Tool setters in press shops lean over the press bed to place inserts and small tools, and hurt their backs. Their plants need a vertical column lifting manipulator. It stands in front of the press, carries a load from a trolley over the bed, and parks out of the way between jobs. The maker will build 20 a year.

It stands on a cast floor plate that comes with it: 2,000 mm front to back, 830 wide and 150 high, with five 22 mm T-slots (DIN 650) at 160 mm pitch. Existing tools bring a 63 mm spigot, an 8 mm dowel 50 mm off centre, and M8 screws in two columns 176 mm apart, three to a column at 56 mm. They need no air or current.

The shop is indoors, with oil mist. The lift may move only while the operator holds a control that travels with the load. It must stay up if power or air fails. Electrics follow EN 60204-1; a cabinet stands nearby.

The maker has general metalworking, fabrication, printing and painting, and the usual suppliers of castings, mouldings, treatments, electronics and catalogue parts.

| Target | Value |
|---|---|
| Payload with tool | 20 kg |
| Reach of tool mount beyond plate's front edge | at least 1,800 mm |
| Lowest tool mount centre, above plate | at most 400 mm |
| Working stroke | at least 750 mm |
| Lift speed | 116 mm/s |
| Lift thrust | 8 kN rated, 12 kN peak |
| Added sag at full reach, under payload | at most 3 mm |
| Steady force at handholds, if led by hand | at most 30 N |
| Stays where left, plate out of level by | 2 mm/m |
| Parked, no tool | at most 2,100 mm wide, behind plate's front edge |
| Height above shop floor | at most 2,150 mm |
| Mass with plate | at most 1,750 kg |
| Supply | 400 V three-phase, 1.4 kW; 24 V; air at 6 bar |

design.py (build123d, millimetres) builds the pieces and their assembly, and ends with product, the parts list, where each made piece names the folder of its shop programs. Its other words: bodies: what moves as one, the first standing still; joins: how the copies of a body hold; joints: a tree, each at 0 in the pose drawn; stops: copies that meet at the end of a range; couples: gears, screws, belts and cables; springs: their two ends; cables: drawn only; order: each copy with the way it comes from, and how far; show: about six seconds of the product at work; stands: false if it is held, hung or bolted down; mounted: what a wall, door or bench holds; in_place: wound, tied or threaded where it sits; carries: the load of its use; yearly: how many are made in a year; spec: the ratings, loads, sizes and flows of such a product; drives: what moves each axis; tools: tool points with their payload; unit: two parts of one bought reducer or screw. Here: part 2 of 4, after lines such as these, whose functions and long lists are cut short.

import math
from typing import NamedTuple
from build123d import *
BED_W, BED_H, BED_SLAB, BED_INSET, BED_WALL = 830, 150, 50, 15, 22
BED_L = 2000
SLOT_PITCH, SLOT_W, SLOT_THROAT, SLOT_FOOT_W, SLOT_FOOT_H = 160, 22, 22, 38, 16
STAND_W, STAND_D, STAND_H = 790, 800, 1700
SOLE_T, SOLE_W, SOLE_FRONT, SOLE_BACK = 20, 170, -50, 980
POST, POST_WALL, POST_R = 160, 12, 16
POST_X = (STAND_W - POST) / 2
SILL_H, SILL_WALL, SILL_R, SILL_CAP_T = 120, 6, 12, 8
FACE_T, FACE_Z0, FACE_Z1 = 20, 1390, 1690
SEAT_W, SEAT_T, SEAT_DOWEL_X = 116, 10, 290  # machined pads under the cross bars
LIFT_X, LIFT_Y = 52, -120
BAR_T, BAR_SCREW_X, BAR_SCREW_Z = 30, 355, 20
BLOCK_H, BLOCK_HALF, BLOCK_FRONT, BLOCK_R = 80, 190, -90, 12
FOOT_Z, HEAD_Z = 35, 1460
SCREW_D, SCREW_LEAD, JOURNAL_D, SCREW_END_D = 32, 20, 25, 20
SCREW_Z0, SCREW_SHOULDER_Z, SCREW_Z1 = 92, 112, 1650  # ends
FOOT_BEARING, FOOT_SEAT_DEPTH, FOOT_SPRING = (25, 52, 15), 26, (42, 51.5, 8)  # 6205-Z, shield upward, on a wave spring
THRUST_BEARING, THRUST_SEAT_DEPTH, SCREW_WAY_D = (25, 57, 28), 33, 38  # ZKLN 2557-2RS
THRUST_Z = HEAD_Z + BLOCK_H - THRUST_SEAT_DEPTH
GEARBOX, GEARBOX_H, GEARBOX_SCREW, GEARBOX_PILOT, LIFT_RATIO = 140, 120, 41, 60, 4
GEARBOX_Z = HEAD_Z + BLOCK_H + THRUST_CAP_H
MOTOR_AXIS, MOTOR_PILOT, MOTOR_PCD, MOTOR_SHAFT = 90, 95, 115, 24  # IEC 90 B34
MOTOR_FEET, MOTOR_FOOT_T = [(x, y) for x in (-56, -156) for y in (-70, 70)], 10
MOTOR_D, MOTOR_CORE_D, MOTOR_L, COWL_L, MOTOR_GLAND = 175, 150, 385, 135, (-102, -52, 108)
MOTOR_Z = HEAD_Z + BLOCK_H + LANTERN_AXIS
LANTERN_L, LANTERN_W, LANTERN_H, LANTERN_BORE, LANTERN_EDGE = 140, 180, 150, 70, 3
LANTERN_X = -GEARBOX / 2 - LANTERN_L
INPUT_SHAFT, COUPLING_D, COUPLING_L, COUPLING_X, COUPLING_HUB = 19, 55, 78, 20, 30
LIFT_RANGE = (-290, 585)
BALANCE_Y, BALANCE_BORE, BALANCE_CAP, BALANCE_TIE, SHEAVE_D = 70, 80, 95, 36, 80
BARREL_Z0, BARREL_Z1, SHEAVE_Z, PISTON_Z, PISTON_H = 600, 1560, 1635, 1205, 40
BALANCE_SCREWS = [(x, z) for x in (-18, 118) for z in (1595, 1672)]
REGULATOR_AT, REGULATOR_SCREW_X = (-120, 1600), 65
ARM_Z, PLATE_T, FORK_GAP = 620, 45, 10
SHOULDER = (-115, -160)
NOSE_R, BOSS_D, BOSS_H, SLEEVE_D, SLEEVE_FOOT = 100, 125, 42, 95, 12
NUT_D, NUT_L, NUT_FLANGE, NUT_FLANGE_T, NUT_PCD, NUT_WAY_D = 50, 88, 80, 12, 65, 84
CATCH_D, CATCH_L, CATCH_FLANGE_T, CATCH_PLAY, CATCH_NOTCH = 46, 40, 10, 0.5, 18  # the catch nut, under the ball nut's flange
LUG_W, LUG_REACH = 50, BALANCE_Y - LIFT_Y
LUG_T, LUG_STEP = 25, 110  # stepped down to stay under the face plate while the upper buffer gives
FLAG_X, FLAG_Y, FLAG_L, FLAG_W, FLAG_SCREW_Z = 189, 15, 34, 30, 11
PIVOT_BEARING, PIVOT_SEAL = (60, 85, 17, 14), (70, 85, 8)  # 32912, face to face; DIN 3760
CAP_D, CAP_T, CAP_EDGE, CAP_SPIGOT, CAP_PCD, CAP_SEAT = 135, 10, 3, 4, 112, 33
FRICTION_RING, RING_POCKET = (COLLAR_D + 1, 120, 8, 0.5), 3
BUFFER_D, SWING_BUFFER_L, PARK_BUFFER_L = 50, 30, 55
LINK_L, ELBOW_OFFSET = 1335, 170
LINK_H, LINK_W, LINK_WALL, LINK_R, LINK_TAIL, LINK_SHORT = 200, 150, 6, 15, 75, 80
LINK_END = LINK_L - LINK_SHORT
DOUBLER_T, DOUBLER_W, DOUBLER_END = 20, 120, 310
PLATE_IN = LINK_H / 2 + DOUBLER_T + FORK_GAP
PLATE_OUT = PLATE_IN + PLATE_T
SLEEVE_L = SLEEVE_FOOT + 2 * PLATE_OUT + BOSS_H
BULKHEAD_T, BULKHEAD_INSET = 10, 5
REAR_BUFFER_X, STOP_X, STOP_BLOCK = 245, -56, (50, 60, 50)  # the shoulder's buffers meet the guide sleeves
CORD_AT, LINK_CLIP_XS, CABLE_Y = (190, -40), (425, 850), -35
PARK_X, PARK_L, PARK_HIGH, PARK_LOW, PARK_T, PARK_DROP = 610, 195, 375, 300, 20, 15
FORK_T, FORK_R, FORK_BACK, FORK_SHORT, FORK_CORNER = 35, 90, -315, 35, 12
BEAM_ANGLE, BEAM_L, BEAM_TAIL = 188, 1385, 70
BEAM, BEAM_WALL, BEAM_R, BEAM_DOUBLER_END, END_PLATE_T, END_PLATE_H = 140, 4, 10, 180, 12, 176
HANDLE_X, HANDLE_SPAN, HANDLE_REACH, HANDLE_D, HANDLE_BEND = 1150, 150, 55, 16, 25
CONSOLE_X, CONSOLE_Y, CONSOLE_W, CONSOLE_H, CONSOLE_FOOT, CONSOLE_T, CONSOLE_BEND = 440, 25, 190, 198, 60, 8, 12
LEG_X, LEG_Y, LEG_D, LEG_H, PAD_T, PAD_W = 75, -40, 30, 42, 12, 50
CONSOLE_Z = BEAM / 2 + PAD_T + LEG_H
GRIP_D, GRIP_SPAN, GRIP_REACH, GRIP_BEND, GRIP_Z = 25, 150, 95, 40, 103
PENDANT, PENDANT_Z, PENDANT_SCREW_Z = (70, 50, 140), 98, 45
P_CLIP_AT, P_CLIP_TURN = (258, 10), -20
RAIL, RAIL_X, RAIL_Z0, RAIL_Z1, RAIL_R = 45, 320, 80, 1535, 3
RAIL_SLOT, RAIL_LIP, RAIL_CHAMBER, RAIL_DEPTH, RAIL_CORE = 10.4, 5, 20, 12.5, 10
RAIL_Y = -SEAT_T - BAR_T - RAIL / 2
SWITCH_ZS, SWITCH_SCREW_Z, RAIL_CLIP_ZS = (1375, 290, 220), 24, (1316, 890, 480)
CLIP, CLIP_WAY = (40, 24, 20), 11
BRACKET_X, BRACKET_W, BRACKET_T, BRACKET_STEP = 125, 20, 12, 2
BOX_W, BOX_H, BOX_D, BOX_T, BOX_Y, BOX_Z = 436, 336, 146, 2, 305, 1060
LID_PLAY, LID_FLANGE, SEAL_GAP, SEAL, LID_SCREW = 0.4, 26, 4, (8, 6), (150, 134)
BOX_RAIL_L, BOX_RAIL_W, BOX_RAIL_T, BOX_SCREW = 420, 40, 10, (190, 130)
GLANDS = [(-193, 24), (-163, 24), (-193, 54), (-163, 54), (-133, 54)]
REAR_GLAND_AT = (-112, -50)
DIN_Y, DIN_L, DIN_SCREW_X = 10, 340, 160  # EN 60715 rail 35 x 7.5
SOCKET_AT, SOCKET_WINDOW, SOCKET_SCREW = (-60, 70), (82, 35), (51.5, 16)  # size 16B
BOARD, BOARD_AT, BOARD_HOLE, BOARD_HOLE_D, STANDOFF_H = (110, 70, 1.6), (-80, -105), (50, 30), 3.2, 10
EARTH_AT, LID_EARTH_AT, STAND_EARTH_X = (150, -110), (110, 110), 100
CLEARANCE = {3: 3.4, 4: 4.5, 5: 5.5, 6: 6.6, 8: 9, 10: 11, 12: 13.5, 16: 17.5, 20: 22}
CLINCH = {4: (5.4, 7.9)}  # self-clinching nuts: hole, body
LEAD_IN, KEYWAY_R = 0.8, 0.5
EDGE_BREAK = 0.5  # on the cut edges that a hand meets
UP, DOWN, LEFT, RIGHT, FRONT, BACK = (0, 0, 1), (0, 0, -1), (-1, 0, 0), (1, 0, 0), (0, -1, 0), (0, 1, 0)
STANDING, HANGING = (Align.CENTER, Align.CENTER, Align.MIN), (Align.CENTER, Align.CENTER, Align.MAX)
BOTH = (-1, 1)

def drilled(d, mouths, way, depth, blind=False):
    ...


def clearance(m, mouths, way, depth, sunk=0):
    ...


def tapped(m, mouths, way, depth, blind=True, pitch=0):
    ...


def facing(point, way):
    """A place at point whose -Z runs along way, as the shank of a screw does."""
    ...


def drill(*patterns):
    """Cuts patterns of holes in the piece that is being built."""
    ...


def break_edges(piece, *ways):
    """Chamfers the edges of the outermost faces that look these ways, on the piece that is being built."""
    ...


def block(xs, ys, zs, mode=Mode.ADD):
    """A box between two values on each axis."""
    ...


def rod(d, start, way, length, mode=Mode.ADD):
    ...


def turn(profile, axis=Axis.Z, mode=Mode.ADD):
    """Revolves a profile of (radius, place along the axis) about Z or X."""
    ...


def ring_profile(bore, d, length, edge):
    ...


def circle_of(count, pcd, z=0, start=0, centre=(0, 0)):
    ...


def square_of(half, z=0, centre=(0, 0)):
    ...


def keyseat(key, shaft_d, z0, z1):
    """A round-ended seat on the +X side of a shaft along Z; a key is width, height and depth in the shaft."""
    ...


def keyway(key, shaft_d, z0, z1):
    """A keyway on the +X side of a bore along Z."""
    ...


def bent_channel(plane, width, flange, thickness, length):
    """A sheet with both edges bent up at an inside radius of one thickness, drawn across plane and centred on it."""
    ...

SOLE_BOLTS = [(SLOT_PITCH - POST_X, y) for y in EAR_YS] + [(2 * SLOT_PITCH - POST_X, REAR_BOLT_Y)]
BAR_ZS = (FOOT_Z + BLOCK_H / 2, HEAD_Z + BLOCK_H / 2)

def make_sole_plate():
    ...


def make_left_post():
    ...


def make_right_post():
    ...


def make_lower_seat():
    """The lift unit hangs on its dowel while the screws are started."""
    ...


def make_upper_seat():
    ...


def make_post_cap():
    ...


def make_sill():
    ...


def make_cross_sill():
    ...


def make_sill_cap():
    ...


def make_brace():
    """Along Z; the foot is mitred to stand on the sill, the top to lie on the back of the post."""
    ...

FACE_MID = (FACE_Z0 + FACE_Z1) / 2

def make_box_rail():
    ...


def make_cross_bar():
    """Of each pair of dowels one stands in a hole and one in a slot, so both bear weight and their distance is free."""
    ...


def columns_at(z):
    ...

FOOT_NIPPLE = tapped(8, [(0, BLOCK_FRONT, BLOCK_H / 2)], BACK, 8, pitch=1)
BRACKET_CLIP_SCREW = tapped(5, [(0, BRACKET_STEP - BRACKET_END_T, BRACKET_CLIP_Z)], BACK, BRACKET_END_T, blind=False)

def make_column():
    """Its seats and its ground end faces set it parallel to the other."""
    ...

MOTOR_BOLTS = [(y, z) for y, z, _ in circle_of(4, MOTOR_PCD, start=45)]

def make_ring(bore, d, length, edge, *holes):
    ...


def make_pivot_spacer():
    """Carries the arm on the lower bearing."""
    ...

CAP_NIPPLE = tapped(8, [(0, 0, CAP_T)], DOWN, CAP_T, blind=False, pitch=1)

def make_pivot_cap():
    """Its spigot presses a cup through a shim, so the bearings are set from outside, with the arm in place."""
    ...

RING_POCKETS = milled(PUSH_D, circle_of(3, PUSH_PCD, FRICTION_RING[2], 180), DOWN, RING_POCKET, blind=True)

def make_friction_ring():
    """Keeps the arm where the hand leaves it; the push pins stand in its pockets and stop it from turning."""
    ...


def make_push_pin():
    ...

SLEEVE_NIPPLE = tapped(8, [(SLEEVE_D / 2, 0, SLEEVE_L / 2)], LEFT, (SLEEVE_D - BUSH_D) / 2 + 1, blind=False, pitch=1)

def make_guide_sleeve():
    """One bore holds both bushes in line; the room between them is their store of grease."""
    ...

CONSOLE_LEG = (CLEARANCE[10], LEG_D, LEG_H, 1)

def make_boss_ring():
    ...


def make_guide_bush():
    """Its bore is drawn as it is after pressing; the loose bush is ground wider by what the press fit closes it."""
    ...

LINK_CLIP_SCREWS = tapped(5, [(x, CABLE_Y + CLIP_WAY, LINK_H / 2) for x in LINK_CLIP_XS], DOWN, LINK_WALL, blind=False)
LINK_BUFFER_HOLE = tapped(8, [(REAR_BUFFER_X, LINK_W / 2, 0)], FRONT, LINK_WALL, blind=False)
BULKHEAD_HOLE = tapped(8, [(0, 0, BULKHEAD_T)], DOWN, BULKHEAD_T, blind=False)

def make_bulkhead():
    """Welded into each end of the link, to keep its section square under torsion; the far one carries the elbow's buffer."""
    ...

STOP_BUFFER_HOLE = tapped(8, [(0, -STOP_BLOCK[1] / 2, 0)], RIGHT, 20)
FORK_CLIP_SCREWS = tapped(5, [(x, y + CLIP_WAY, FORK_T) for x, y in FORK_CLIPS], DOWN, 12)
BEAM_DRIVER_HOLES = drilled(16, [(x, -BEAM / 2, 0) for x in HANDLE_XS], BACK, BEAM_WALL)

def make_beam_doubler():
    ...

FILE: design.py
def bow(d, span, reach, bend):
    """A rod bent to a U that stands on z = 0."""
    with BuildLine() as path:
        FilletPolyline((-span / 2, 0, 0), (-span / 2, 0, reach), (span / 2, 0, reach), (span / 2, 0, 0), radius=bend)
    with BuildSketch() as section:
        with Locations((-span / 2, 0)):
            Circle(d / 2)
    sweep(section.sketch, path.wire())


HANDLE_THREADS = tapped(8, [(k * HANDLE_SPAN / 2, 0, 0) for k in BOTH], UP, 15)


def make_handle():
    with BuildPart() as handle:
        bow(HANDLE_D, HANDLE_SPAN, HANDLE_REACH, HANDLE_BEND)
        drill(HANDLE_THREADS)
    return handle.part


def make_grip():
    with BuildPart() as grip:
        bow(GRIP_D, GRIP_SPAN, GRIP_REACH, GRIP_BEND)
    return grip.part


PAD_THREADS = tapped(10, [(k * LEG_X, 0, PAD_T) for k in BOTH], DOWN, PAD_T, blind=False)


def make_console_pad():
    with BuildPart() as pad:
        Box(CONSOLE_W, PAD_W, PAD_T, align=STANDING)
        drill(PAD_THREADS)
    return pad.part


def make_console_leg():
    return make_ring(*CONSOLE_LEG)


CONSOLE_LEG_SCREWS = clearance(10, [(k * LEG_X, LEG_Y, CONSOLE_T) for k in BOTH], DOWN, CONSOLE_T)
CONSOLE_PENDANT_SCREWS = clearance(5, [(0, -CONSOLE_T, PENDANT_Z + k * PENDANT_SCREW_Z) for k in BOTH], BACK, CONSOLE_T)


def make_console():
    """An angle whose face lies on y = 0 and whose foot points to -Y."""
    t = CONSOLE_T
    with BuildPart() as console:
        with BuildSketch(Plane.YZ) as section:
            Polygon((0, 0), (0, CONSOLE_H), (-t, CONSOLE_H), (-t, t), (-CONSOLE_FOOT, t), (-CONSOLE_FOOT, 0), align=None)
            fillet(section.vertices().sort_by_distance((0, 0))[0], CONSOLE_BEND + t)
            fillet(section.vertices().sort_by_distance((-t, t))[0], CONSOLE_BEND)
        extrude(amount=CONSOLE_W / 2, both=True)
        fillet(console.edges().filter_by(Axis.Y).group_by(Axis.Z)[-1], 8)
        drill(CONSOLE_LEG_SCREWS, CONSOLE_PENDANT_SCREWS)
    return console.part


# ---------------------------------------------------------------- switch rail and box
def rail_outline():
    """Corners (x, y, radius) of the profile, anticlockwise."""
    half, mouth, chamber = RAIL / 2, RAIL_SLOT / 2, RAIL_CHAMBER / 2
    flank = [(half, mouth, 0), (half - RAIL_LIP, mouth, 0), (half - RAIL_LIP, chamber, 0), (half - RAIL_LIP - 3.5, chamber, 0), (half - RAIL_DEPTH, chamber - 4, 0)]
    side = [(x, -y, r) for x, y, r in flank] + flank[::-1] + [(half, half, RAIL_R)]
    return [(x * c - y * s, x * s + y * c, r) for c, s in ((1, 0), (0, 1), (-1, 0), (0, -1)) for x, y, r in side]


RAIL_SCREWS = clearance(6, [(0, RAIL_DEPTH - RAIL / 2, z + BAR_SCREW_Z - RAIL_Z0) for z in BAR_ZS], BACK, RAIL - 2 * RAIL_DEPTH)


def rail_section():
    with BuildSketch() as section:
        Polygon(*[(x, y) for x, y, _ in rail_outline()], align=None)
        fillet([v for v in section.vertices() if abs(v.X) + abs(v.Y) > RAIL - 0.1], RAIL_R)
        Circle(RAIL_CORE / 2, mode=Mode.SUBTRACT)
    return section.sketch


def make_switch_rail():
    with BuildPart() as rail:
        extrude(rail_section(), RAIL_Z1 - RAIL_Z0)
        break_edges(rail, UP, DOWN)
        drill(RAIL_SCREWS)
    return rail.part


CORNER_GAP, CORNER_RELIEF = 0.2, 1


def tray(piece, width, height, depth, t):
    """A sheet with four walls bent up; above the bends the walls widen to close the corners. Both edges of the rim are broken."""
    # The corners and their reliefs are welded shut and ground; the beads are left out
    bent_channel(Plane.XZ, width, depth, t, height - 4 * t)
    bent_channel(Plane.YZ, height, depth, t, width - 4 * t)
    x, y, zs = width / 2 - t, height / 2 - t, (2 * t + CORNER_RELIEF, depth)
    for k in BOTH:
        block((k * x, k * (x + t)), (CORNER_GAP - y, y - CORNER_GAP), zs)
        block((CORNER_GAP - x, x - CORNER_GAP), (k * y, k * (y + t)), zs)
    chamfer([edge for edge in piece.edges().group_by(Axis.Z)[-1] if edge.length > 2 * t], EDGE_BREAK)


LID_W, LID_H, LID_TOP = BOX_W + 2 * (LID_PLAY + BOX_T), BOX_H + 2 * (LID_PLAY + BOX_T), BOX_D + SEAL_GAP + BOX_T
BOARD_HOLES = [(i * BOARD_HOLE[0], j * BOARD_HOLE[1]) for i in BOTH for j in BOTH]
BOX_RAIL_SCREWS = clearance(6, [(i * BOX_SCREW[0], j * BOX_SCREW[1], BOX_T) for i in BOTH for j in BOTH], DOWN, BOX_T)
BOX_GLANDS = drilled(16.5, [(x, BOX_H / 2, z) for x, z in GLANDS], FRONT, BOX_T)
BOX_REAR_GLAND = drilled(BOX_GLANDS.d, [(*REAR_GLAND_AT, 0)], UP, BOX_T)
BOX_STAND_EARTH = clearance(6, [(STAND_EARTH_X, -BOX_SCREW[1], BOX_T)], DOWN, BOX_T)
BOX_DIN_STUDS = drilled(5, [(k * DIN_SCREW_X, DIN_Y, 0) for k in BOTH], UP, BOX_T)
BOX_STANDOFFS = drilled(4.2, [(BOARD_AT[0] + x, BOARD_AT[1] + y, 0) for x, y in BOARD_HOLES], UP, BOX_T)
BOX_EARTH = drilled(5, [(*EARTH_AT, 0)], UP, BOX_T)
BOX_SOCKET_NUTS = drilled(CLINCH[4][0], [(BOX_W / 2, SOCKET_AT[0] + i * SOCKET_SCREW[0], SOCKET_AT[1] + k * SOCKET_SCREW[1]) for i in BOTH for k in BOTH], LEFT, BOX_T)
BOX_LID_NUTS = [drilled(CLINCH[4][0], [(i * LID_SCREW[0], j * BOX_H / 2, LID_SCREW[1]) for i in BOTH], (0, -j, 0), BOX_T) for j in BOTH]
LID_EARTH = drilled(5, [(*LID_EARTH_AT, 0)], UP, BOX_T)
LID_SCREWS = [clearance(4, [(i * LID_SCREW[0], j * LID_H / 2, LID_TOP - LID_SCREW[1]) for i in BOTH], (0, -j, 0), BOX_T) for j in BOTH]


def make_box():
    with BuildPart() as box:
        tray(box, BOX_W, BOX_H, BOX_D, BOX_T)
        with BuildSketch(Plane.YZ.offset(BOX_W / 2)):
            with Locations(SOCKET_AT):
                RectangleRounded(*SOCKET_WINDOW, 2)
        extrude(amount=-BOX_T, mode=Mode.SUBTRACT)
        drill(BOX_RAIL_SCREWS, BOX_GLANDS, BOX_REAR_GLAND, BOX_DIN_STUDS, BOX_STANDOFFS, BOX_EARTH, BOX_STAND_EARTH, BOX_SOCKET_NUTS, *BOX_LID_NUTS)
    return box.part


def make_box_lid():
    with BuildPart() as lid:
        tray(lid, LID_W, LID_H, LID_FLANGE, BOX_T)
        drill(*LID_SCREWS, LID_EARTH)
    return lid.part


def make_interface_board():
    with BuildPart() as board:
        with BuildSketch():
            Rectangle(*BOARD[:2])
            with Locations(BOARD_HOLES):
                Circle(BOARD_HOLE_D / 2, mode=Mode.SUBTRACT)
        extrude(amount=BOARD[2])
    return board.part


# ---------------------------------------------------------------- standard parts
CAP_HEAD = {3: (5.5, 2.5), 5: (8.5, 4), 6: (10, 5), 8: (13, 6), 10: (16, 8), 12: (18, 10), 16: (24, 14)}
BUTTON_HEAD = {4: (7.6, 2.2, 2.5)}


def hexagon(across_flats, z0, z1, mode=Mode.ADD):
    with BuildSketch(Plane.XY.offset(z0)) as outline:
        RegularPolygon(across_flats / 2, 6, major_radius=False)
    extrude(outline.sketch, z1 - z0, mode=mode)


def shank(m, length):
    return [(0, -length), (0.4 * m, -length), (m / 2, 0.1 * m - length)]


def cap_screw(m, length):
    head, key = CAP_HEAD[m]
    with BuildPart() as screw:
        turn([*shank(m, length), (m / 2, 0), (head / 2, 0), (head / 2, 0.9 * m), (head / 2 - 0.1 * m, m), (0, m)])
        hexagon(key, 0.45 * m, m, Mode.SUBTRACT)
    return screw.part


def button_screw(m, length):
    head, high, key = BUTTON_HEAD[m]
    with BuildPart() as screw:
        turn([*shank(m, length), (m / 2, 0), (head / 2, 0), (head / 2, 0.15 * high), (0.42 * head, 0.5 * high), (0.22 * head, high), (0, high)])
        hexagon(key, 0.4 * high, high, Mode.SUBTRACT)
    return screw.part


def countersunk_screw(m, length):
    with BuildPart() as screw:
        turn([*shank(m, length), (m / 2, -0.62 * m), (1.12 * m, 0), (0, 0)])
        hexagon(m - 2, -0.4 * m, 0, Mode.SUBTRACT)
    return screw.part


def set_screw(m, length):
    with BuildPart() as screw:
        turn([*shank(m, length), (m / 2, 0), (0, 0)])
        hexagon(m / 2, -m / 2, 0, Mode.SUBTRACT)
    return screw.part


def nut(m, across_flats, high):
    with BuildPart() as body:
        hexagon(across_flats, 0, high)
        rod(m, (0, 0, 0), UP, high, Mode.SUBTRACT)
    return body.part


def nylon_nut(m, across_flats, high, collar):
    with BuildPart() as body:
        hexagon(across_flats, 0, high)
        turn([(0, high), (0.75 * m, high), (0.64 * m, high + collar), (0, high + collar)])
        rod(m, (0, 0, 0), UP, high + collar, Mode.SUBTRACT)
    return body.part


def clinch_nut(m):
    hole, d = CLINCH[m]
    with BuildPart() as body:
        turn([(m / 2, -0.9), (hole / 2, -0.9), (hole / 2, 0), (d / 2, 0), (d / 2, 2), (m / 2, 2)])
    return body.part


def blind_grommet():
    r = BEAM_DRIVER_HOLES.d / 2 + 0.3
    with BuildPart() as plug:
        turn([(0, 1.5), (r + 2, 1.5), (r + 3, 0), (r, 0), (r, -BEAM_WALL), (r + 0.6, -BEAM_WALL), (r - 1, -BEAM_WALL - 3), (r - 2.5, -BEAM_WALL - 3), (r - 2.5, 0), (0, 0)])
    return plug.part


def plain_ring(bore, d, length):
    with BuildPart() as ring:
        turn([(bore / 2, 0), (d / 2, 0), (d / 2, length), (bore / 2, length)])
    return ring.part


def plain_pin(d, length, edge):
    with BuildPart() as pin:
        Cylinder(d / 2, length, align=STANDING)
        chamfer(pin.edges().filter_by(GeomType.CIRCLE), edge)
    return pin.part


def parallel_key(key, length):
    """DIN 6885 A, along Z with its underside on x = 0."""
    with BuildPart() as body:
        with BuildSketch(Plane((0, 0, 0), x_dir=UP, z_dir=RIGHT)):
            SlotOverall(length, key[0])
        extrude(amount=key[1])
        chamfer(body.faces().sort_by(Axis.X)[-1].edges(), KEYWAY_R)
    return body.part


def locknut(m, d, high, face):
    with BuildPart() as body:
        turn([(m / 2, 0), (face / 2, 0), (d / 2, 2), (d / 2, high), (m / 2, high)])
        with PolarLocations(d / 2, 4):
            Box(5, 6, 2 * high, mode=Mode.SUBTRACT)
    return body.part


def race_radii(bearing):
    bore, d, _, cup = bearing
    small = (bore + d) / 4 + 1
    return small, small + cup * math.tan(math.radians(12))


def bearing_cone(bearing):
    """The inner ring of a tapered roller bearing with its rollers, small end on z = 0."""
    bore, _, width, cup = bearing
    small, large = race_radii(bearing)
    start = small + (large - small) * 1.5 / cup
    with BuildPart() as cone:
        turn([(bore / 2, 0), (small - 2, 0), (small - 2, 1.5), (start - 0.02, 1.5), (large - 0.02, cup), (small + 0.5, cup + 1), (small - 2, width), (bore / 2, width)])
    return cone.part


def bearing_cup(bearing):
    _, d, _, cup = bearing
    small, large = race_radii(bearing)
    with BuildPart() as ring:
        turn([(small, 0), (d / 2, 0), (d / 2, cup), (large, cup)])
    return ring.part


def circlip():
    with BuildPart() as clip:
        with BuildSketch():
            with Locations((-0.7, 0)):
                Circle(14.3)
            with Locations((13.5, 0)):
                RectangleRounded(6, 11, 2)
            Circle(11.95, mode=Mode.SUBTRACT)
            Rectangle(20, 1.5, align=(Align.MIN, Align.CENTER), mode=Mode.SUBTRACT)
            with Locations([(14, k * 3) for k in BOTH]):
                Circle(1, mode=Mode.SUBTRACT)
        extrude(amount=1.2)
    return clip.part


BALL_D, BALL_PCD = 8, 39


def ball_race_inner(bearing):
    """The inner ring of a deep groove bearing with its balls."""
    bore, _, width = bearing
    with BuildPart() as ring:
        turn(ring_profile(bore, BALL_PCD - 5, width, 0.6))
        with Locations(circle_of(9, BALL_PCD, width / 2, 20)):
            Sphere(BALL_D / 2)
    return ring.part


def ball_race_outer(bearing):
    _, d, width = bearing
    with BuildPart() as ring:
        turn(ring_profile(BALL_PCD + 4, d, width, 0.6))
        with Locations((0, 0, width / 2)):
            Torus(BALL_PCD / 2, BALL_D / 2 + 0.03, mode=Mode.SUBTRACT)
    return ring.part


def thrust_ring(r):
    """One ring of the screw's double-row bearing, from its seat at radius r to the raceways; the balls are left out."""
    side, width = math.copysign(0.03, r - 20), THRUST_BEARING[2]
    raceways = [(20.2, width), (20.2, width - 5), (18, width - 9), (18, 9), (20.2, 5), (20.2, 0)]
    with BuildPart() as ring:
        turn([(r, 0), (r, width), *((x + side, z) for x, z in raceways)])
    return ring.part


def shaft_seal():
    """Stands on z = 0; its lip yields to grease that comes from above."""
    bore, d, width = PIVOT_SEAL
    lip, rim = bore / 2 - 0.4, d / 2 + 0.1
    with BuildPart() as seal:
        turn([(rim, 0), (rim, width), (lip + 1.5, width), (lip + 1.5, 4), (lip, 2), (lip + 1, 0.5), (lip + 2.5, 0.5), (lip + 3, width - 2), (rim - 2, width - 2), (rim - 2, 0)])
    return seal.part


def grease_nipple():
    with BuildPart() as nipple:
        turn([(0, -6), (4, -6), (4, 4), (2.3, 8), (3.3, 10), (3.3, 12), (2, 14), (0, 14)])
        hexagon(9, 0, 4)
        rod(2, (0, 0, -6), UP, 20, Mode.SUBTRACT)
    return nipple.part


def t_bolt():
    with BuildPart() as bolt:
        Box(35, 35, 14, align=HANGING)
        rod(20, (0, 0, 0), UP, 80)
    return bolt.part


def eye_bolt():
    with BuildPart() as bolt:
        turn([*shank(12, 20), (6, 0), (15, 0), (15, 6), (9, 10), (0, 10)])
        with Locations(Pos(0, 0, 29) * Rot(90, 0, 0)):
            Torus(21, 6)
    return bolt.part


def gland():
    with BuildPart() as body:
        turn([(0, -8), (8, -8), (8, 0), (7.6, 3.5), (7.6, 5.5), (10.6, 5.5), (10.6, 19), (10, 21), (7.6, 25), (0, 25)])
        hexagon(19, 0, 3.5)
        rod(10.2, (0, 0, -8), UP, 33, Mode.SUBTRACT)
    return body.part


# ---------------------------------------------------------------- bought units
def floor_plate():
    skirt_w, skirt_l, skirt_h = BED_W - 2 * BED_INSET, BED_L - 2 * BED_INSET, BED_H - BED_SLAB
    with BuildPart() as bed:
        block((-BED_W / 2, BED_W / 2), (-BED_L / 2, BED_L / 2), (-BED_SLAB, 0))
        block((-skirt_w / 2, skirt_w / 2), (-skirt_l / 2, skirt_l / 2), (-BED_H, -BED_SLAB))
        cell_w, cell_l = (skirt_w - BED_WALL) / 2, (skirt_l - BED_WALL) / 5
        with Locations((0, 0, -BED_H)), GridLocations(cell_w, cell_l, 2, 5):
            Box(cell_w - BED_WALL, cell_l - BED_WALL, skirt_h, align=STANDING, mode=Mode.SUBTRACT)
        with GridLocations(SLOT_PITCH, 0, 5, 1):
            Box(SLOT_W, BED_L, SLOT_THROAT, align=HANGING, mode=Mode.SUBTRACT)
            with Locations((0, 0, -SLOT_THROAT)):
                Box(SLOT_FOOT_W, BED_L, SLOT_FOOT_H, align=HANGING, mode=Mode.SUBTRACT)
    return bed.part


SCREW_KEY, SCREW_KEY_L, SCREW_KEY_Z = (6, 6, 3.5), 50, 1615
CIRCLIP_Z, LOCKNUT_Z = SCREW_SHOULDER_Z - FOOT_BEARING[2] - 1.2, THRUST_Z + THRUST_BEARING[2]


def ball_screw():
    r, journal, seat, end = SCREW_D / 2, JOURNAL_D / 2, (JOURNAL_D + 0.012) / 2, SCREW_END_D / 2
    with BuildPart() as screw:
        turn([(0, SCREW_Z0), (journal - 1, SCREW_Z0), (journal, SCREW_Z0 + 1), (journal, CIRCLIP_Z - 0.1), (11.95, CIRCLIP_Z - 0.1), (11.95, CIRCLIP_Z + 1.2),
              (seat, CIRCLIP_Z + 1.2), (seat, SCREW_SHOULDER_Z), (r, SCREW_SHOULDER_Z), (r, THRUST_Z), (seat, THRUST_Z), (seat, LOCKNUT_Z - 1),
              (journal, LOCKNUT_Z - 0.5), (journal, LOCKNUT_Z + 15), (end, LOCKNUT_Z + 15), (end, SCREW_Z1 - 1), (end - 1, SCREW_Z1), (0, SCREW_Z1)])
        keyseat(SCREW_KEY, SCREW_END_D, SCREW_KEY_Z - SCREW_KEY_L / 2, SCREW_KEY_Z + SCREW_KEY_L / 2)
    return screw.part


NUT_SCREWS = clearance(8, circle_of(6, NUT_PCD, -NUT_FLANGE_T), UP, NUT_FLANGE_T)
NUT_NIPPLE = tapped(8, [(0, -NUT_PCD / 2, -NUT_FLANGE_T)], UP, 7, pitch=1)
UPPER_BUFFER_H = HEAD_Z - LIFT_RANGE[1] - ARM_Z - PLATE_IN - NUT_L
LOWER_BUFFER_H = ARM_Z - PLATE_OUT + LIFT_RANGE[0] - FOOT_Z - BLOCK_H


def ball_nut():
    bore, r = SCREW_D / 2 + 0.05, NUT_D / 2 - 0.01
    with BuildPart() as body:
        turn([(bore, -NUT_FLANGE_T), (NUT_FLANGE / 2, -NUT_FLANGE_T), (NUT_FLANGE / 2, 0), (r, 0), (r, NUT_L), (21, NUT_L), (21, NUT_L + 8), (bore, NUT_L + 8)])
        drill(NUT_SCREWS, NUT_NIPPLE)
    return body.part


CATCH_FACE = -NUT_FLANGE_T - CATCH_FLANGE_T
CATCH_SCREWS = clearance(8, circle_of(6, NUT_PCD, CATCH_FACE), UP, CATCH_FLANGE_T)


def catch_nut():
    """Holds the carriage if the ball nut breaks; a notch leaves room for the grease nipple. Its thread, free in the ball groove, is left out."""
    bore, r, low = (SCREW_D + CATCH_PLAY) / 2, CATCH_D / 2, -NUT_FLANGE_T - CATCH_L
    with BuildPart() as body:
        turn([(bore, low), (r, low), (r, CATCH_FACE), (NUT_FLANGE / 2, CATCH_FACE), (NUT_FLANGE / 2, -NUT_FLANGE_T), (bore, -NUT_FLANGE_T)])
        block((-CATCH_NOTCH / 2, CATCH_NOTCH / 2), (-NUT_FLANGE, -r - 1.5), (CATCH_FACE, -NUT_FLANGE_T), Mode.SUBTRACT)
        drill(CATCH_SCREWS)
    return body.part


def upper_buffer():
    with BuildPart() as buffer:
        turn([(20.4, 0), (29, 0), (29, 20), (25, UPPER_BUFFER_H), (18, UPPER_BUFFER_H), (18, 8), (20.4, 8)])
    return buffer.part


def lower_buffer():
    spigot = NUT_WAY_D / 2 + 1
    with BuildPart() as buffer:
        turn([(19, 15), (19, -LOWER_BUFFER_H), (36, -LOWER_BUFFER_H), (38, -5), (46, -5), (46, 0), (spigot, 0), (spigot, 15)])
    return buffer.part


MOTOR_FLANGE_THREADS = tapped(8, [(0, y, z) for y, z in MOTOR_BOLTS], LEFT, 14, blind=False)
MOTOR_FOOT_SCREWS = clearance(8, [(x, y, MOTOR_FOOT_T - MOTOR_AXIS) for x, y in MOTOR_FEET], DOWN, MOTOR_FOOT_T)
MOTOR_BACK, MOTOR_KEY, INPUT_KEY, COUPLING_KEY_L = COWL_L - MOTOR_L - 15, (8, 7, 4), (6, 6, 3.5), 25
BRAKE_L, ENCODER_L = 42, 30
FAN_Z = MOTOR_BACK - BRAKE_L - ENCODER_L - 4


def lift_motor():
    """Frame, fins, feet and terminal box, along X behind the flange face."""
    core, pilot, way = MOTOR_CORE_D / 2, MOTOR_PILOT / 2 - 0.01, 12.55
    with BuildPart() as motor:
        turn([(way, 3), (pilot, 3), (pilot, 0), (70, 0), (70, -14), (50, -14), (50, -20), (70, -26), (80, -42), (80, -55), (core, -55),
              (core, MOTOR_BACK), (way, MOTOR_BACK), (way, -245), (42, -245), (42, -65), (way, -65)], Axis.X)
        with BuildSketch(Plane.YZ.offset(-55)):
            with PolarLocations(core + 4, 21, start_angle=-30, angular_range=240, endpoint=True):
                Rectangle(16, 3)
        extrude(amount=MOTOR_BACK + 70)
        with BuildSketch(Plane.YZ.offset(MOTOR_BACK)):
            with PolarLocations(0, 4, start_angle=45):
                Rectangle(MOTOR_D / 2 - 2, 12, align=(Align.MIN, Align.CENTER))
            Circle(core - 1, mode=Mode.SUBTRACT)
        extrude(amount=15)
        for side in BOTH:
            block((-168, -44), (side * 40, side * 80), (-MOTOR_AXIS, MOTOR_FOOT_T - MOTOR_AXIS))
            block((-168, -44), (side * 40, side * 52), (-MOTOR_AXIS, -45))
        block((-155, -75), (-42, 42), (60, 94))
        with BuildSketch(Plane((-115, 0, 94))):
            RectangleRounded(104, 104, 22)
        extrude(amount=28)
        with BuildSketch(Plane((-115, 0, 122))):
            RectangleRounded(110, 110, 25)
        extrude(amount=12, taper=20)
        rod(24, MOTOR_GLAND, FRONT, 22)
        drill(MOTOR_FLANGE_THREADS, MOTOR_FOOT_SCREWS)
    return motor.part


def fan_cowl():
    r, front, back = MOTOR_D / 2, COWL_L - MOTOR_L, -MOTOR_L
    with BuildPart() as cowl:
        with BuildSketch(Plane.XZ) as section:
            Polygon((front, r), (back, r), (back, 0), (back + 1.5, 0), (back + 1.5, r - 1.5), (front, r - 1.5), align=None)
            corners = section.vertices().filter_by_position(Axis.X, back - 1, back + 2).sort_by(Axis.Y)[-2:]
            fillet(corners[1], 36)
            fillet(section.vertices().sort_by_distance((back + 1.5, r - 1.5))[0], 34.5)
        revolve(axis=Axis.X)
        with BuildSketch(Plane.YZ.offset(back)):
            with PolarLocations(34, 16):
                SlotOverall(34, 5)
        extrude(amount=2, mode=Mode.SUBTRACT)
    return cowl.part


def lift_rotor():
    """Shaft, cage, brake disc and fan, along Z."""
    end = MOTOR_SHAFT / 2
    with BuildPart() as rotor:
        turn([(0, 50), (end, 50), (end, 0), (12.5, 0), (12.5, -80), (41.5, -80), (41.5, -230), (12.5, -230), (12.5, MOTOR_BACK - 4), (48, MOTOR_BACK - 4),
              (48, MOTOR_BACK - 12), (12.5, MOTOR_BACK - 12), (12.5, FAN_Z), (66, FAN_Z), (66, FAN_Z - 3), (18, FAN_Z - 7), (18, FAN_Z - 28), (0, FAN_Z - 28)])
        with Locations((0, 0, FAN_Z - 14)), PolarLocations(41, 7):
            Box(50, 2.5, 24)
        keyseat(MOTOR_KEY, MOTOR_SHAFT, 35 - COUPLING_KEY_L / 2, 35 + COUPLING_KEY_L / 2)
    return rotor.part


def disc_brake(d, length, disc_d, shaft_d):
    """Magnet and armature round the rotor's disc, hanging from z = 0."""
    with BuildPart() as brake:
        turn([(disc_d / 2 + 1, 0), (d / 2, 0), (d / 2, -length), (shaft_d / 2 + 1, -length), (shaft_d / 2 + 1, -12.3), (disc_d / 2 + 1, -12.3)])
    return brake.part


JAW_GAP, JAW_ROOT_R, JAW_ANGLE, HUB_SCREW_L = COUPLING_L - 2 * COUPLING_HUB, 18, 24, 10


def jaws(count, start, root_r, z0, z1, mode=Mode.ADD):
    with BuildSketch(Plane.XY.offset(z0)) as outline:
        with PolarLocations(0, count, start_angle=start):
            spread = COUPLING_D * math.tan(math.radians(JAW_ANGLE / 2))
            Polygon((0, 0), (COUPLING_D, -spread), (COUPLING_D, spread), align=None)
        Circle(COUPLING_D / 2 - 1, mode=Mode.INTERSECT)
        Circle(root_r, mode=Mode.SUBTRACT)
    extrude(outline.sketch, z1 - z0, mode=mode)


def hub_thread(shaft_d):
    return tapped(5, [(COUPLING_D / 2, 0, COUPLING_HUB / 2)], LEFT, (COUPLING_D - shaft_d) / 2, blind=False)


def coupling_hub(key, shaft_d, first_jaw):
    with BuildPart() as hub:
        turn(ring_profile(shaft_d, COUPLING_D, COUPLING_HUB, 0.5))
        jaws(4, first_jaw, JAW_ROOT_R, COUPLING_HUB, COUPLING_HUB + JAW_GAP - 2)
        keyway(key, shaft_d, 0, COUPLING_HUB)
        drill(hub_thread(shaft_d))
    return hub.part


def coupling_spider():
    with BuildPart() as spider:
        turn([(13.5, 0), (COUPLING_D / 2 - 1.5, 0), (COUPLING_D / 2 - 1.5, JAW_GAP), (13.5, JAW_GAP)])
        jaws(8, 0, JAW_ROOT_R - 0.2, 0, JAW_GAP, Mode.SUBTRACT)
    return spider.part


GEARBOX_AXIS = MOTOR_Z - GEARBOX_Z
GEARBOX_SCREWS = clearance(8, square_of(GEARBOX_SCREW, GEARBOX_H), DOWN, GEARBOX_H, sunk=2)
INPUT_END = LANTERN_X + COUPLING_X + COUPLING_L - COUPLING_HUB


def lift_gearbox():
    with BuildPart() as case:
        with BuildSketch():
            RectangleRounded(GEARBOX, GEARBOX, 12)
        extrude(amount=GEARBOX_H)
        chamfer(case.edges().group_by(Axis.Z)[-1], 5)
        for way in (FRONT, BACK, RIGHT):
            face = Plane(Vector(way) * (GEARBOX / 2) + Vector(0, 0, GEARBOX_AXIS), x_dir=UP, z_dir=way)
            with BuildSketch(face):
                RectangleRounded(92, 104, 10)
                Circle(36, mode=Mode.SUBTRACT)
                for angle in (45, -45):
                    Rectangle(160, 8, rotation=angle, mode=Mode.SUBTRACT)
            extrude(amount=-9, mode=Mode.SUBTRACT)
            with BuildSketch(face):
                with PolarLocations(27, 4):
                    RegularPolygon(5, 6)
            extrude(amount=4)
        rod(LANTERN_BORE - 0.02, (-GEARBOX / 2, 0, GEARBOX_AXIS), LEFT, 10)
        rod(GEARBOX_PILOT - 0.02, (0, 0, 0), DOWN, 4)
        rod(76, (0, 0, GEARBOX_H), UP, 10)
        rod(100, (0, 0, 25), UP, 60, Mode.SUBTRACT)
        rod(36.1, (0, 0, -4), UP, GEARBOX_H, Mode.SUBTRACT)
        rod(INPUT_SHAFT + 0.1, (0, 0, GEARBOX_AXIS), LEFT, GEARBOX, Mode.SUBTRACT)
        drill(GEARBOX_SCREWS)
    return case.part


def lift_gearbox_output():
    """The hollow shaft with its bevel wheel, and a collar against each of its bearings."""
    with BuildPart() as shaft:
        turn([(10, -4), (18, -4), (18, 25.05), (23, 25.05), (23, 34), (44, 34), (44, GEARBOX_AXIS - 11.6), (28, GEARBOX_AXIS - 7.6), (23, GEARBOX_AXIS - 7.6),
              (23, 84.95), (18, 84.95), (18, 110), (10, 110)])
        keyway(SCREW_KEY, SCREW_END_D, -4, 110)
    return shaft.part


def lift_gearbox_input():
    """The input shaft with its bevel pinion, along Z."""
    r = INPUT_SHAFT / 2
    with BuildPart() as shaft:
        turn([(0, INPUT_END), (r, INPUT_END), (r, -47), (11, -44), (7, -28), (0, -28)])
        keyseat(INPUT_KEY, INPUT_SHAFT, INPUT_END + 15 - COUPLING_KEY_L / 2, INPUT_END + 15 + COUPLING_KEY_L / 2)
    return shaft.part


BALANCE_BACK, AIR_PORT = BALANCE_CAP / 2, (-30, 25, 1578)

BALANCE_HEAD_SCREWS = clearance(10, [(x, BALANCE_BACK, z) for x, z in BALANCE_SCREWS], FRONT, BALANCE_BACK + BALANCE_Y - FACE_T, sunk=5)
VALVE_PORT = tapped(13.16, [(SHEAVE_D, BALANCE_BACK, AIR_PORT[2])], FRONT, 11, blind=False, pitch=1.337)  # G1/4
TIE_THREADS = tapped(10, square_of(BALANCE_TIE, BARREL_Z1, (SHEAVE_D, 0)), UP, 15)


def balance_cylinder():
    """Barrel, foot cap and sheave head, round the line in which the rope falls."""
    half = BALANCE_CAP / 2
    with BuildPart() as cylinder:
        block((AIR_PORT[0], SHEAVE_D + 50), (FACE_T - BALANCE_Y, BALANCE_BACK), (BARREL_Z1, SHEAVE_Z + 52))
        block((SHEAVE_D - half, SHEAVE_D + half), (-half, half), (BARREL_Z0 - 25, BARREL_Z0))
        rod(BALANCE_BORE + 6, (SHEAVE_D, 0, BARREL_Z0), UP, BARREL_Z1 - BARREL_Z0)
        rod(BALANCE_BORE, (SHEAVE_D, 0, BARREL_Z0), UP, BARREL_Z1 - BARREL_Z0, Mode.SUBTRACT)
        rod(SHEAVE_D + 16, (SHEAVE_D / 2, -9, SHEAVE_Z), BACK, 18, Mode.SUBTRACT)
        rod(15, (SHEAVE_D / 2, -9, SHEAVE_Z), BACK, 18)
        for x in (0, SHEAVE_D):
            rod(7, (x, 0, BARREL_Z1), UP, SHEAVE_Z - BARREL_Z1, Mode.SUBTRACT)
        rod(8, AIR_PORT, RIGHT, SHEAVE_D + 34, Mode.SUBTRACT)
        rod(8, (SHEAVE_D, *AIR_PORT[1:]), DOWN, AIR_PORT[2] - BARREL_Z1, Mode.SUBTRACT)
        rod(8, VALVE_PORT.mouths[0], FRONT, BALANCE_BACK - AIR_PORT[1], Mode.SUBTRACT)
        for x, y, _ in [(SHEAVE_D, 0, 0), *square_of(BALANCE_TIE, 0, (SHEAVE_D, 0))]:
            rod(10, (x, y, BARREL_Z0), DOWN, 25, Mode.SUBTRACT)
        drill(BALANCE_HEAD_SCREWS, TIE_THREADS, VALVE_PORT)
    return cylinder.part


def safety_valve():
    """Blows off what the regulator fails to vent on the way down."""
    with BuildPart() as valve:
        turn([*shank(VALVE_PORT.d, 9), (VALVE_PORT.d / 2, 0), (8, 0), (8, 38), (5, 41), (5, 48), (0, 48)])
        hexagon(17, 0, 8)
        rod(6, (0, 0, -9), UP, 17, Mode.SUBTRACT)
        rod(6, (-8, 0, 16), RIGHT, 16, Mode.SUBTRACT)
    return valve.part


def tie_rod():
    with BuildPart() as tie:
        rod(10, (0, 0, BARREL_Z1 + 12), DOWN, BARREL_Z1 - BARREL_Z0 + 50)
        hexagon(16, BARREL_Z0 - 34, BARREL_Z0 - 25)
    return tie.part


def sheave():
    r = SHEAVE_D / 2
    with BuildPart() as wheel:
        turn([(7.55, -8.5), (r + 5, -8.5), (r + 5, -5), (r - 3.1, -3.2), (r - 3.1, 3.2), (r + 5, 5), (r + 5, 8.5), (7.55, 8.5)])
    return wheel.part


def rope_terminal():
    with BuildPart() as terminal:
        turn([*shank(10, LUG_T + 14), (5, 0), (7, 0), (7, 40), (4, 50), (0, 50)])
        hexagon(16, 0, 8)
    return terminal.part


REGULATOR_SCREWS = clearance(5, [(k * REGULATOR_SCREW_X, 3, 0) for k in BOTH], FRONT, 3)


def air_regulator():
    """Shut-off valve, filter, precision regulator, gauge and pressure switch on a bracket, with G1/4 ports; the plant's hose comes from -X."""
    with BuildPart() as unit:
        block((-REGULATOR_SCREW_X - 10, REGULATOR_SCREW_X + 10), (0, 3), (-15, 15))
        block((-25, 25), (3, 63), (-25, 25))
        rod(38, (0, 35, 25), UP, 40)
        rod(44, (0, 35, -25), DOWN, 85)
        rod(40, (0, 63, 0), BACK, 20)
        block((25, 55), (22, 60), (-20, 45))
        block((-55, -25), (22, 60), (-20, 20))
        rod(26, (-40, 40, 20), UP, 22)
        rod(8, (-55, 40, 0), RIGHT, 110, Mode.SUBTRACT)
        drill(REGULATOR_SCREWS)
    return unit.part


def stud_buffer(length):
    r = BUFFER_D / 2
    with BuildPart() as buffer:
        turn([*shank(8, 16), (4, 0), (r, 0), (r, length - 3), (r - 3, length), (0, length)])
    return buffer.part


SWITCH_SCREWS = clearance(5, [(0, -6, k * SWITCH_SCREW_Z) for k in BOTH], BACK, 6)
SWITCH_OUTLET = (47, -21, 0)


def switch_base():
    with BuildPart() as base:
        block((-RAIL / 2 - 8, RAIL / 2), (-6, 0), (-32, 32))
        drill(SWITCH_SCREWS)
    return base.part


def limit_switch():
    nose = LIFT_X + FLAG_X + FLAG_L + 4 - RAIL_X
    with BuildPart() as switch:
        block((nose + 14, 32), (-36, -6), (-15, 15))
        chamfer(switch.edges(), 3)
        rod(22, (nose, SWITCH_OUTLET[1], 0), RIGHT, 14)
        rod(16, SWITCH_OUTLET, LEFT, 15)
    return switch.part


def slot_nut():
    with BuildPart() as body:
        Box(18, 11.5, 4, align=HANGING)
        chamfer(body.edges().filter_by(Axis.Y).group_by(Axis.Z)[0], 2)
        Box(RAIL_SLOT - 0.6, 11.5, 3, align=STANDING)
        rod(5, (0, 0, 3), DOWN, 7, Mode.SUBTRACT)
    return body.part


CLIP_SCREW = clearance(5, [(0, 0, CLIP[1])], DOWN, CLIP[1])


def cable_clip():
    """A twin clamp; the cables run along Y."""
    with BuildPart() as clip:
        Box(CLIP[0], CLIP[2], CLIP[1], align=STANDING)
        chamfer(clip.edges().filter_by(Axis.Y).group_by(Axis.Z)[-1], 4)
        for side in BOTH:
            rod(8.2, (side * CLIP_WAY, -CLIP[2] / 2, CLIP[1] / 2), BACK, CLIP[2], Mode.SUBTRACT)
        drill(CLIP_SCREW)
    return clip.part


P_CLIP_T, P_CLIP_WAY = 1, (0, 12, 5)


def p_clip():
    """Screwed down at the origin; the cable runs along X."""
    with BuildPart() as clip:
        block((-5, 5), (-5, P_CLIP_WAY[1]), (0, P_CLIP_T))
        with Locations(Pos(P_CLIP_WAY) * Rot(0, 90, 0)):
            Cylinder(P_CLIP_WAY[2], 10)
            Cylinder(P_CLIP_WAY[2] - P_CLIP_T + 0.1, 10, mode=Mode.SUBTRACT)
        rod(CLEARANCE[4], (0, 0, 0), UP, P_CLIP_T, Mode.SUBTRACT)
    return clip.part


COUPLER_H, COUPLER_OUTLET = 30, (22, 0, 14)


def cord_coupler():
    """Takes the coiled cord from above and the pendant cable at its side."""
    with BuildPart() as coupler:
        turn([(0, -16), (8, -16), (8, 0), (11, 0), (11, COUPLER_H - 6), (7, COUPLER_H), (4, COUPLER_H), (4, COUPLER_H - 10), (0, COUPLER_H - 10)])
        rod(14, COUPLER_OUTLET, LEFT, 14)
    return coupler.part


CORD_D, COIL_R, COIL_TURNS = 8, 18, 40
CORD_LOWER_TAIL, CORD_UPPER_TAIL = 24, 48
CORD_FOOT = Vector(LIFT_X + SHOULDER[0] + CORD_AT[0], LIFT_Y + SHOULDER[1] + CORD_AT[1], ARM_Z + LINK_H / 2 + DOUBLER_T + COUPLER_H - 10)
BRACKET_AT = Vector(LIFT_X + BRACKET_X, LIFT_Y + BLOCK_FRONT, HEAD_Z + BLOCK_H)
CORD_TOP = BRACKET_AT + BRACKET_CLIP_SCREW.mouths[0] + (CLIP[2] / 2, -CLIP[1] / 2, CLIP_WAY)


def coiled_cord():
    """The lower tail stands in the coupler, the upper one runs level through the clip; the coils hang in front of the line between them."""
    top = CORD_TOP - CORD_FOOT
    first, last = Vector(0, 0, CORD_LOWER_TAIL), top - Vector(CORD_UPPER_TAIL, 0, 0)
    along = (last - first).normalized()
    frame = Plane(first, x_dir=Vector(BACK) - along * along.Y, z_dir=along)
    pitch = (last - first).length / COIL_TURNS
    turn_path = Location(frame) * Edge.make_helix(pitch, pitch, COIL_R, center=(-COIL_R, 0, 0), lefthand=True)
    with BuildSketch(Plane(turn_path @ 0, z_dir=turn_path % 0)) as section:
        Circle(CORD_D / 2)
    turns = Wire([Pos((last - first) * (k / COIL_TURNS)) * turn_path for k in range(COIL_TURNS)])
    with BuildPart() as cord:
        sweep(section.sketch, turns, is_frenet=True)
        with Locations(first, facing(last, RIGHT)):
            Cylinder(CORD_D / 2 + 1.5, CORD_D + 3)
        rod(CORD_D, (0, 0, 0), UP, CORD_LOWER_TAIL)
        rod(CORD_D, top, LEFT, CORD_UPPER_TAIL)
    return cord.part


PENDANT_THREADS = tapped(5, [(0, 0, k * PENDANT_SCREW_Z) for k in BOTH], BACK, 14)
BOOT_L, PENDANT_FACE = 28, PENDANT[1] - 6


def pendant():
    width, depth, height = PENDANT
    with BuildPart() as case:
        with BuildSketch(Plane.XZ):
            RectangleRounded(width, height, 16)
        extrude(amount=-depth)
        fillet(case.edges().group_by(Axis.Y)[-1], 6)
        with BuildSketch(Plane.XZ.offset(-depth)):
            with Locations((0, 8)):
                RectangleRounded(42, 92, 14)
        extrude(amount=depth - PENDANT_FACE, mode=Mode.SUBTRACT)
        drill(PENDANT_THREADS)
    return case.part


def pendant_button(d, high):
    with BuildPart() as button:
        turn([(0, 0), (d / 2, 0), (d / 2, high - 3), (d / 2 - 3, high), (0, high)])
    return button.part


def pendant_boot():
    with BuildPart() as boot:
        turn([(0, 0), (19, 0), (19, -10), (8, -BOOT_L), (0, -BOOT_L)])
    return boot.part


PLUG_OUTLET = (0, -20, -22)


def pendant_plug():
    with BuildPart() as plug:
        turn([(0, 0), (7.5, 0), (7.5, -12), (6.5, -13), (6.5, -28), (4.5, -30), (0, -30)])
        rod(11, PLUG_OUTLET, BACK, -PLUG_OUTLET[1])
    return plug.part


DIN_SCREWS = clearance(5, [(k * DIN_SCREW_X, 0, 1) for k in BOTH], DOWN, 1)
DIN_H = 7.5


def din_rail():
    half = [(13.5, 0), (13.5, DIN_H - 1), (17.5, DIN_H - 1), (17.5, DIN_H), (12.5, DIN_H), (12.5, 1)]
    with BuildPart() as rail:
        with BuildSketch(Plane.YZ):
            Polygon(*half, *[(-y, z) for y, z in reversed(half)], align=None)
        extrude(amount=DIN_L / 2, both=True)
        drill(DIN_SCREWS)
    return rail.part


def din_device(width, length, height, poles):
    """A housing that clips on the rail, with a row of terminal screws on each shoulder."""
    shoulder = DIN_H + 0.7 * height
    with BuildPart() as device:
        block((-width / 2, width / 2), (-length / 2, length / 2), (DIN_H - 3, shoulder))
        block((-width / 2, width / 2), (-length / 4, length / 4), (shoulder, DIN_H + height))
        block((-width / 2, width / 2), (-17.5, 17.5), (DIN_H - 1, DIN_H), Mode.SUBTRACT)
        block((-width / 2, width / 2), (-16, 16), (DIN_H - 3, DIN_H - 1), Mode.SUBTRACT)
        with Locations((0, 0, shoulder)), GridLocations(width / poles, 0.75 * length, poles, 2):
            Cylinder(2, 4, align=HANGING, mode=Mode.SUBTRACT)
    return device.part


SOCKET_SCREWS = clearance(4, [(i * SOCKET_SCREW[0], k * SOCKET_SCREW[1], 4) for i in BOTH for k in BOTH], DOWN, 4)
SOCKET_INSERT = 22


def cabinet_socket():
    with BuildPart() as socket:
        with BuildSketch():
            RectangleRounded(115, 43, 4)
        extrude(amount=4)
        with BuildSketch():
            RectangleRounded(93, 43, 5)
        extrude(amount=29)
        block((-39, 39), (-16, 16), (-SOCKET_INSERT, 0))
        block((-40, 40), (-17, 17), (16, 29), Mode.SUBTRACT)
        with Locations((0, 0, 16)), GridLocations(8, 9, 9, 3):
            Cylinder(1.25, 10, align=STANDING)
        drill(SOCKET_SCREWS)
    return socket.part


def lid_seal():
    with BuildPart() as seal:
        with BuildSketch():
            RectangleRounded(BOX_W, BOX_H, 2)
            RectangleRounded(BOX_W - 2 * SEAL[0], BOX_H - 2 * SEAL[0], 2, mode=Mode.SUBTRACT)
        extrude(amount=SEAL[1])
    return seal.part


# ---------------------------------------------------------------- places
def seats(place, holes, deeper=0):
    """Where the screws or pins of a pattern of holes sit."""
    return [place * facing(Vector(mouth) + Vector(holes.way) * (holes.counterbore[1] + deeper), holes.way) for mouth in holes.mouths]


def backs(place, *patterns):
    """Where clinch nuts sit, behind the sheet that these holes go through."""
    return [seat * OVER for holes in patterns for seat in seats(place, holes, holes.depth)]


def key_place(place, key, shaft_d, z):
    return place * Pos(shaft_d / 2 - key[2], 0, z)


OVER, ALONG_X, ALONG_Y, UPRIGHT = Rot(180, 0, 0), Rot(0, 90, 0), Rot(0, 0, 90), Rot(90, 0, 0)
BASE = Pos(0, 0, BED_H)
SOLES = [BASE * Pos(-POST_X, 0, SOLE_T) * Rot(0, 180, 0), BASE * Pos(POST_X, 0, 0)]
T_BOLTS = [BASE * Pos(side * (POST_X + x), y, 0) for side in BOTH for x, y in SOLE_BOLTS]
SILL_Z = SOLE_T + SILL_H / 2
FACE = BASE * Pos(0, FACE_T, FACE_MID) * UPRIGHT
LOWER_SEATS, UPPER_SEATS = ([BASE * Pos(k * POST_X, 0, z) * Rot(0, 90 - 90 * k, 0) for k in BOTH] for z in BAR_ZS)
BARS = [BASE * Pos(0, -SEAT_T, z) for z in BAR_ZS]
UNIT = BASE * Pos(LIFT_X, LIFT_Y, 0)
FOOT, HEAD, GEAR = UNIT * Pos(0, 0, FOOT_Z), UNIT * Pos(0, 0, HEAD_Z), UNIT * Pos(0, 0, GEARBOX_Z)
LANTERN = HEAD * Pos(LANTERN_X, 0, BLOCK_H)
MOTOR = UNIT * Pos(LANTERN_X, 0, MOTOR_Z)
INPUT = UNIT * Pos(0, 0, MOTOR_Z) * ALONG_X
HUBS = [MOTOR * ALONG_X * Pos(0, 0, COUPLING_X), MOTOR * ALONG_X * Pos(0, 0, COUPLING_X + COUPLING_L) * OVER]
HUB_SEATS = [(HUBS[0], MOTOR_KEY, MOTOR_SHAFT), (HUBS[1], INPUT_KEY, INPUT_SHAFT)]
HUB_SCREW_PLACES = [hub * facing((shaft_d / 2 + key[1] - key[2] + HUB_SCREW_L, 0, COUPLING_HUB / 2), LEFT) for hub, key, shaft_d in HUB_SEATS]
THRUST = UNIT * Pos(0, 0, THRUST_Z)
BALANCE = UNIT * Pos(0, LUG_REACH, 0)
REGULATOR = BASE * Pos(REGULATOR_AT[0], FACE_T, REGULATOR_AT[1])
TOP, BOTTOM = UNIT * Pos(0, 0, ARM_Z + PLATE_IN), UNIT * Pos(0, 0, ARM_Z - PLATE_OUT)
SLEEVES = [BOTTOM * Pos(at) * Rot(0, 0, turned) for at, turned in zip(columns_at(-SLEEVE_FOOT), (180, 0))]
SLEEVE_ENDS = [sleeve * end for sleeve in SLEEVES for end in (Pos(0, 0, 0), Pos(0, 0, SLEEVE_L) * OVER)]
FLAGS = [plate * Pos(FLAG_X, FLAG_Y, PLATE_T / 2) for plate in (BOTTOM, TOP)]
LINK = UNIT * Pos(*SHOULDER, ARM_Z)
ELBOW = LINK * Pos(LINK_L, -ELBOW_OFFSET, 0)
ARM = ELBOW * Rot(0, 0, BEAM_ANGLE)
DOUBLERS = [LINK * side * Pos(0, 0, LINK_H / 2) for side in (OVER, Pos(0, 0, 0))]
# Inner faces of the plates that hold the pivots' bearings, Z outward: shoulder below and above, elbow below and above
PIVOTS = [axis * side * Pos(0, 0, face) for axis, face in ((LINK * Rot(0, 0, 180), PLATE_IN), (ELBOW, LINK_H / 2)) for side in (OVER, Pos(0, 0, 0))]
CAPS = [face * Pos(0, 0, CAP_SEAT) for face in PIVOTS]
RINGS = [face * Pos(0, 0, -FORK_GAP) for face in PIVOTS[1::2]]
PUSH_PINS = [at for ring in RINGS for at in seats(ring, RING_POCKETS, RING_POCKET)]
BULKHEADS = [LINK * Location(Plane((x, 0, 0), x_dir=BACK, z_dir=way)) * Pos(0, 0, -BULKHEAD_INSET - BULKHEAD_T) for x, way in ((-LINK_TAIL, LEFT), (LINK_END, RIGHT))]
STOP = LINK * Pos(STOP_X, -LINK_W / 2, 0)
SWING_BUFFERS = seats(STOP, STOP_BUFFER_HOLE) + seats(LINK, LINK_BUFFER_HOLE) + seats(BULKHEADS[1], BULKHEAD_HOLE)
NIPPLES = [*seats(FOOT, FOOT_NIPPLE), *(seats(sleeve, SLEEVE_NIPPLE)[0] for sleeve in SLEEVES), *seats(TOP, NUT_NIPPLE), *(seats(cap, CAP_NIPPLE)[0] for cap in CAPS)]
LOWER_FORK, UPPER_FORK = ELBOW * Pos(0, 0, -LINK_H / 2 - FORK_T), ELBOW * Pos(0, 0, LINK_H / 2)
PARK = LINK * Pos(PARK_X, -LINK_W / 2, 0) * UPRIGHT
COUPLER = DOUBLERS[1] * Pos(*CORD_AT, DOUBLER_T)
P_CLIP = ARM * Pos(*P_CLIP_AT, BEAM / 2) * Rot(0, 0, P_CLIP_TURN)
CONSOLE = ARM * Pos(CONSOLE_X, CONSOLE_Y, CONSOLE_Z)
PAD = ARM * Pos(CONSOLE_X, CONSOLE_Y + LEG_Y, BEAM / 2)
PENDANT_PLACE = CONSOLE * Pos(0, 0, PENDANT_Z)
BOOT = PENDANT_PLACE * Pos(0, PENDANT[1] / 2, -PENDANT[2] / 2)
PLUG = BOOT * Pos(0, 0, -BOOT_L)
RAIL_PLACE = BASE * Pos(RAIL_X, RAIL_Y, RAIL_Z0)
SWITCHES = [BASE * Pos(RAIL_X, RAIL_Y - RAIL / 2, z) for z in SWITCH_ZS]
RAIL_CLIPS = [BASE * Location(Plane((RAIL_X + RAIL / 2, RAIL_Y, z), x_dir=BACK, z_dir=RIGHT)) for z in RAIL_CLIP_ZS]
BRACKET = BASE * Pos(BRACKET_AT)
BRACKET_CLIP = BRACKET * Location(Plane(BRACKET_CLIP_SCREW.mouths[0], x_dir=UP, z_dir=FRONT))
ARM_CLIPS = [*(LINK * Pos(at) * ALONG_Y for at in LINK_CLIP_SCREWS.mouths), *(UPPER_FORK * Pos(at) * ALONG_Y for at in FORK_CLIP_SCREWS.mouths)]
CLIPS = [*RAIL_CLIPS, BRACKET_CLIP, *ARM_CLIPS]
SLOT_NUTS = [*(switch * Pos(0, RAIL_LIP, k * SWITCH_SCREW_Z) * UPRIGHT for switch in SWITCHES for k in BOTH), *(clip * Pos(0, 0, -RAIL_LIP) for clip in RAIL_CLIPS)]
BOX = BASE * Location(Plane((STAND_W / 2 + BOX_RAIL_T, BOX_Y, BOX_Z), x_dir=BACK, z_dir=RIGHT))
LID = BOX * Pos(0, 0, LID_TOP) * OVER
DIN = BOX * Pos(0, DIN_Y, BOX_T)
SOCKET = BOX * Location(Plane((BOX_W / 2, *SOCKET_AT), x_dir=BACK, z_dir=RIGHT))
BOARD_PLACE = BOX * Pos(*BOARD_AT, STANDOFF_H)
# Devices on the DIN rail: places along it, and width, length, height, poles
TERMINALS, BREAKER, CONTACTOR, SAFETY_RELAY = (124, 50, 42, 20), (36, 85, 70, 2), (45, 78, 85, 4), (22.5, 99, 112, 3)
TERMINALS_X, BREAKER_X, CONTACTOR_XS, SAFETY_RELAY_X = -88, -3, (42, 92), 132

if __name__ == "__main__":
    sole, sill, cross_sill, sill_cap, brace, post_cap, box_rail = make_sole_plate(), make_sill(), make_cross_sill(), make_sill_cap(), make_brace(), make_post_cap(), make_box_rail()
    bar, column, sleeve, boss, bush = make_cross_bar(), make_column(), make_guide_sleeve(), make_boss_ring(), make_guide_bush()
    lower_seat, upper_seat, bulkhead, beam_doubler, leg, grip = make_lower_seat(), make_upper_seat(), make_bulkhead(), make_beam_doubler(), make_console_leg(), make_grip()
    cap, spacer, friction_ring, push_pin = make_pivot_cap(), make_pivot_spacer(), make_friction_ring(), make_push_pin()

    def copies(piece, places):
        return [place * piece for place in places]

    assembly = Compound(children=[
        BASE * floor_plate(),  # Floor plate-1
        *copies(t_bolt(), [bolt * Pos(0, 0, -SLOT_THROAT) for bolt in T_BOLTS]),  # T-bolt
        *copies(plain_ring(21, 50, 6), [bolt * Pos(0, 0, SOLE_T) for bolt in T_BOLTS]),  # T-bolt washer
        *copies(nut(20, 30, 30), [bolt * Pos(0, 0, SOLE_T + 6) for bolt in T_BOLTS]),  # T-bolt nut
        *copies(sole, SOLES),  # Sole plate
        BASE * Pos(-POST_X, POST / 2, SOLE_T) * make_left_post(),  # Left post-1
        BASE * Pos(POST_X, POST / 2, SOLE_T) * make_right_post(),  # Right post-1
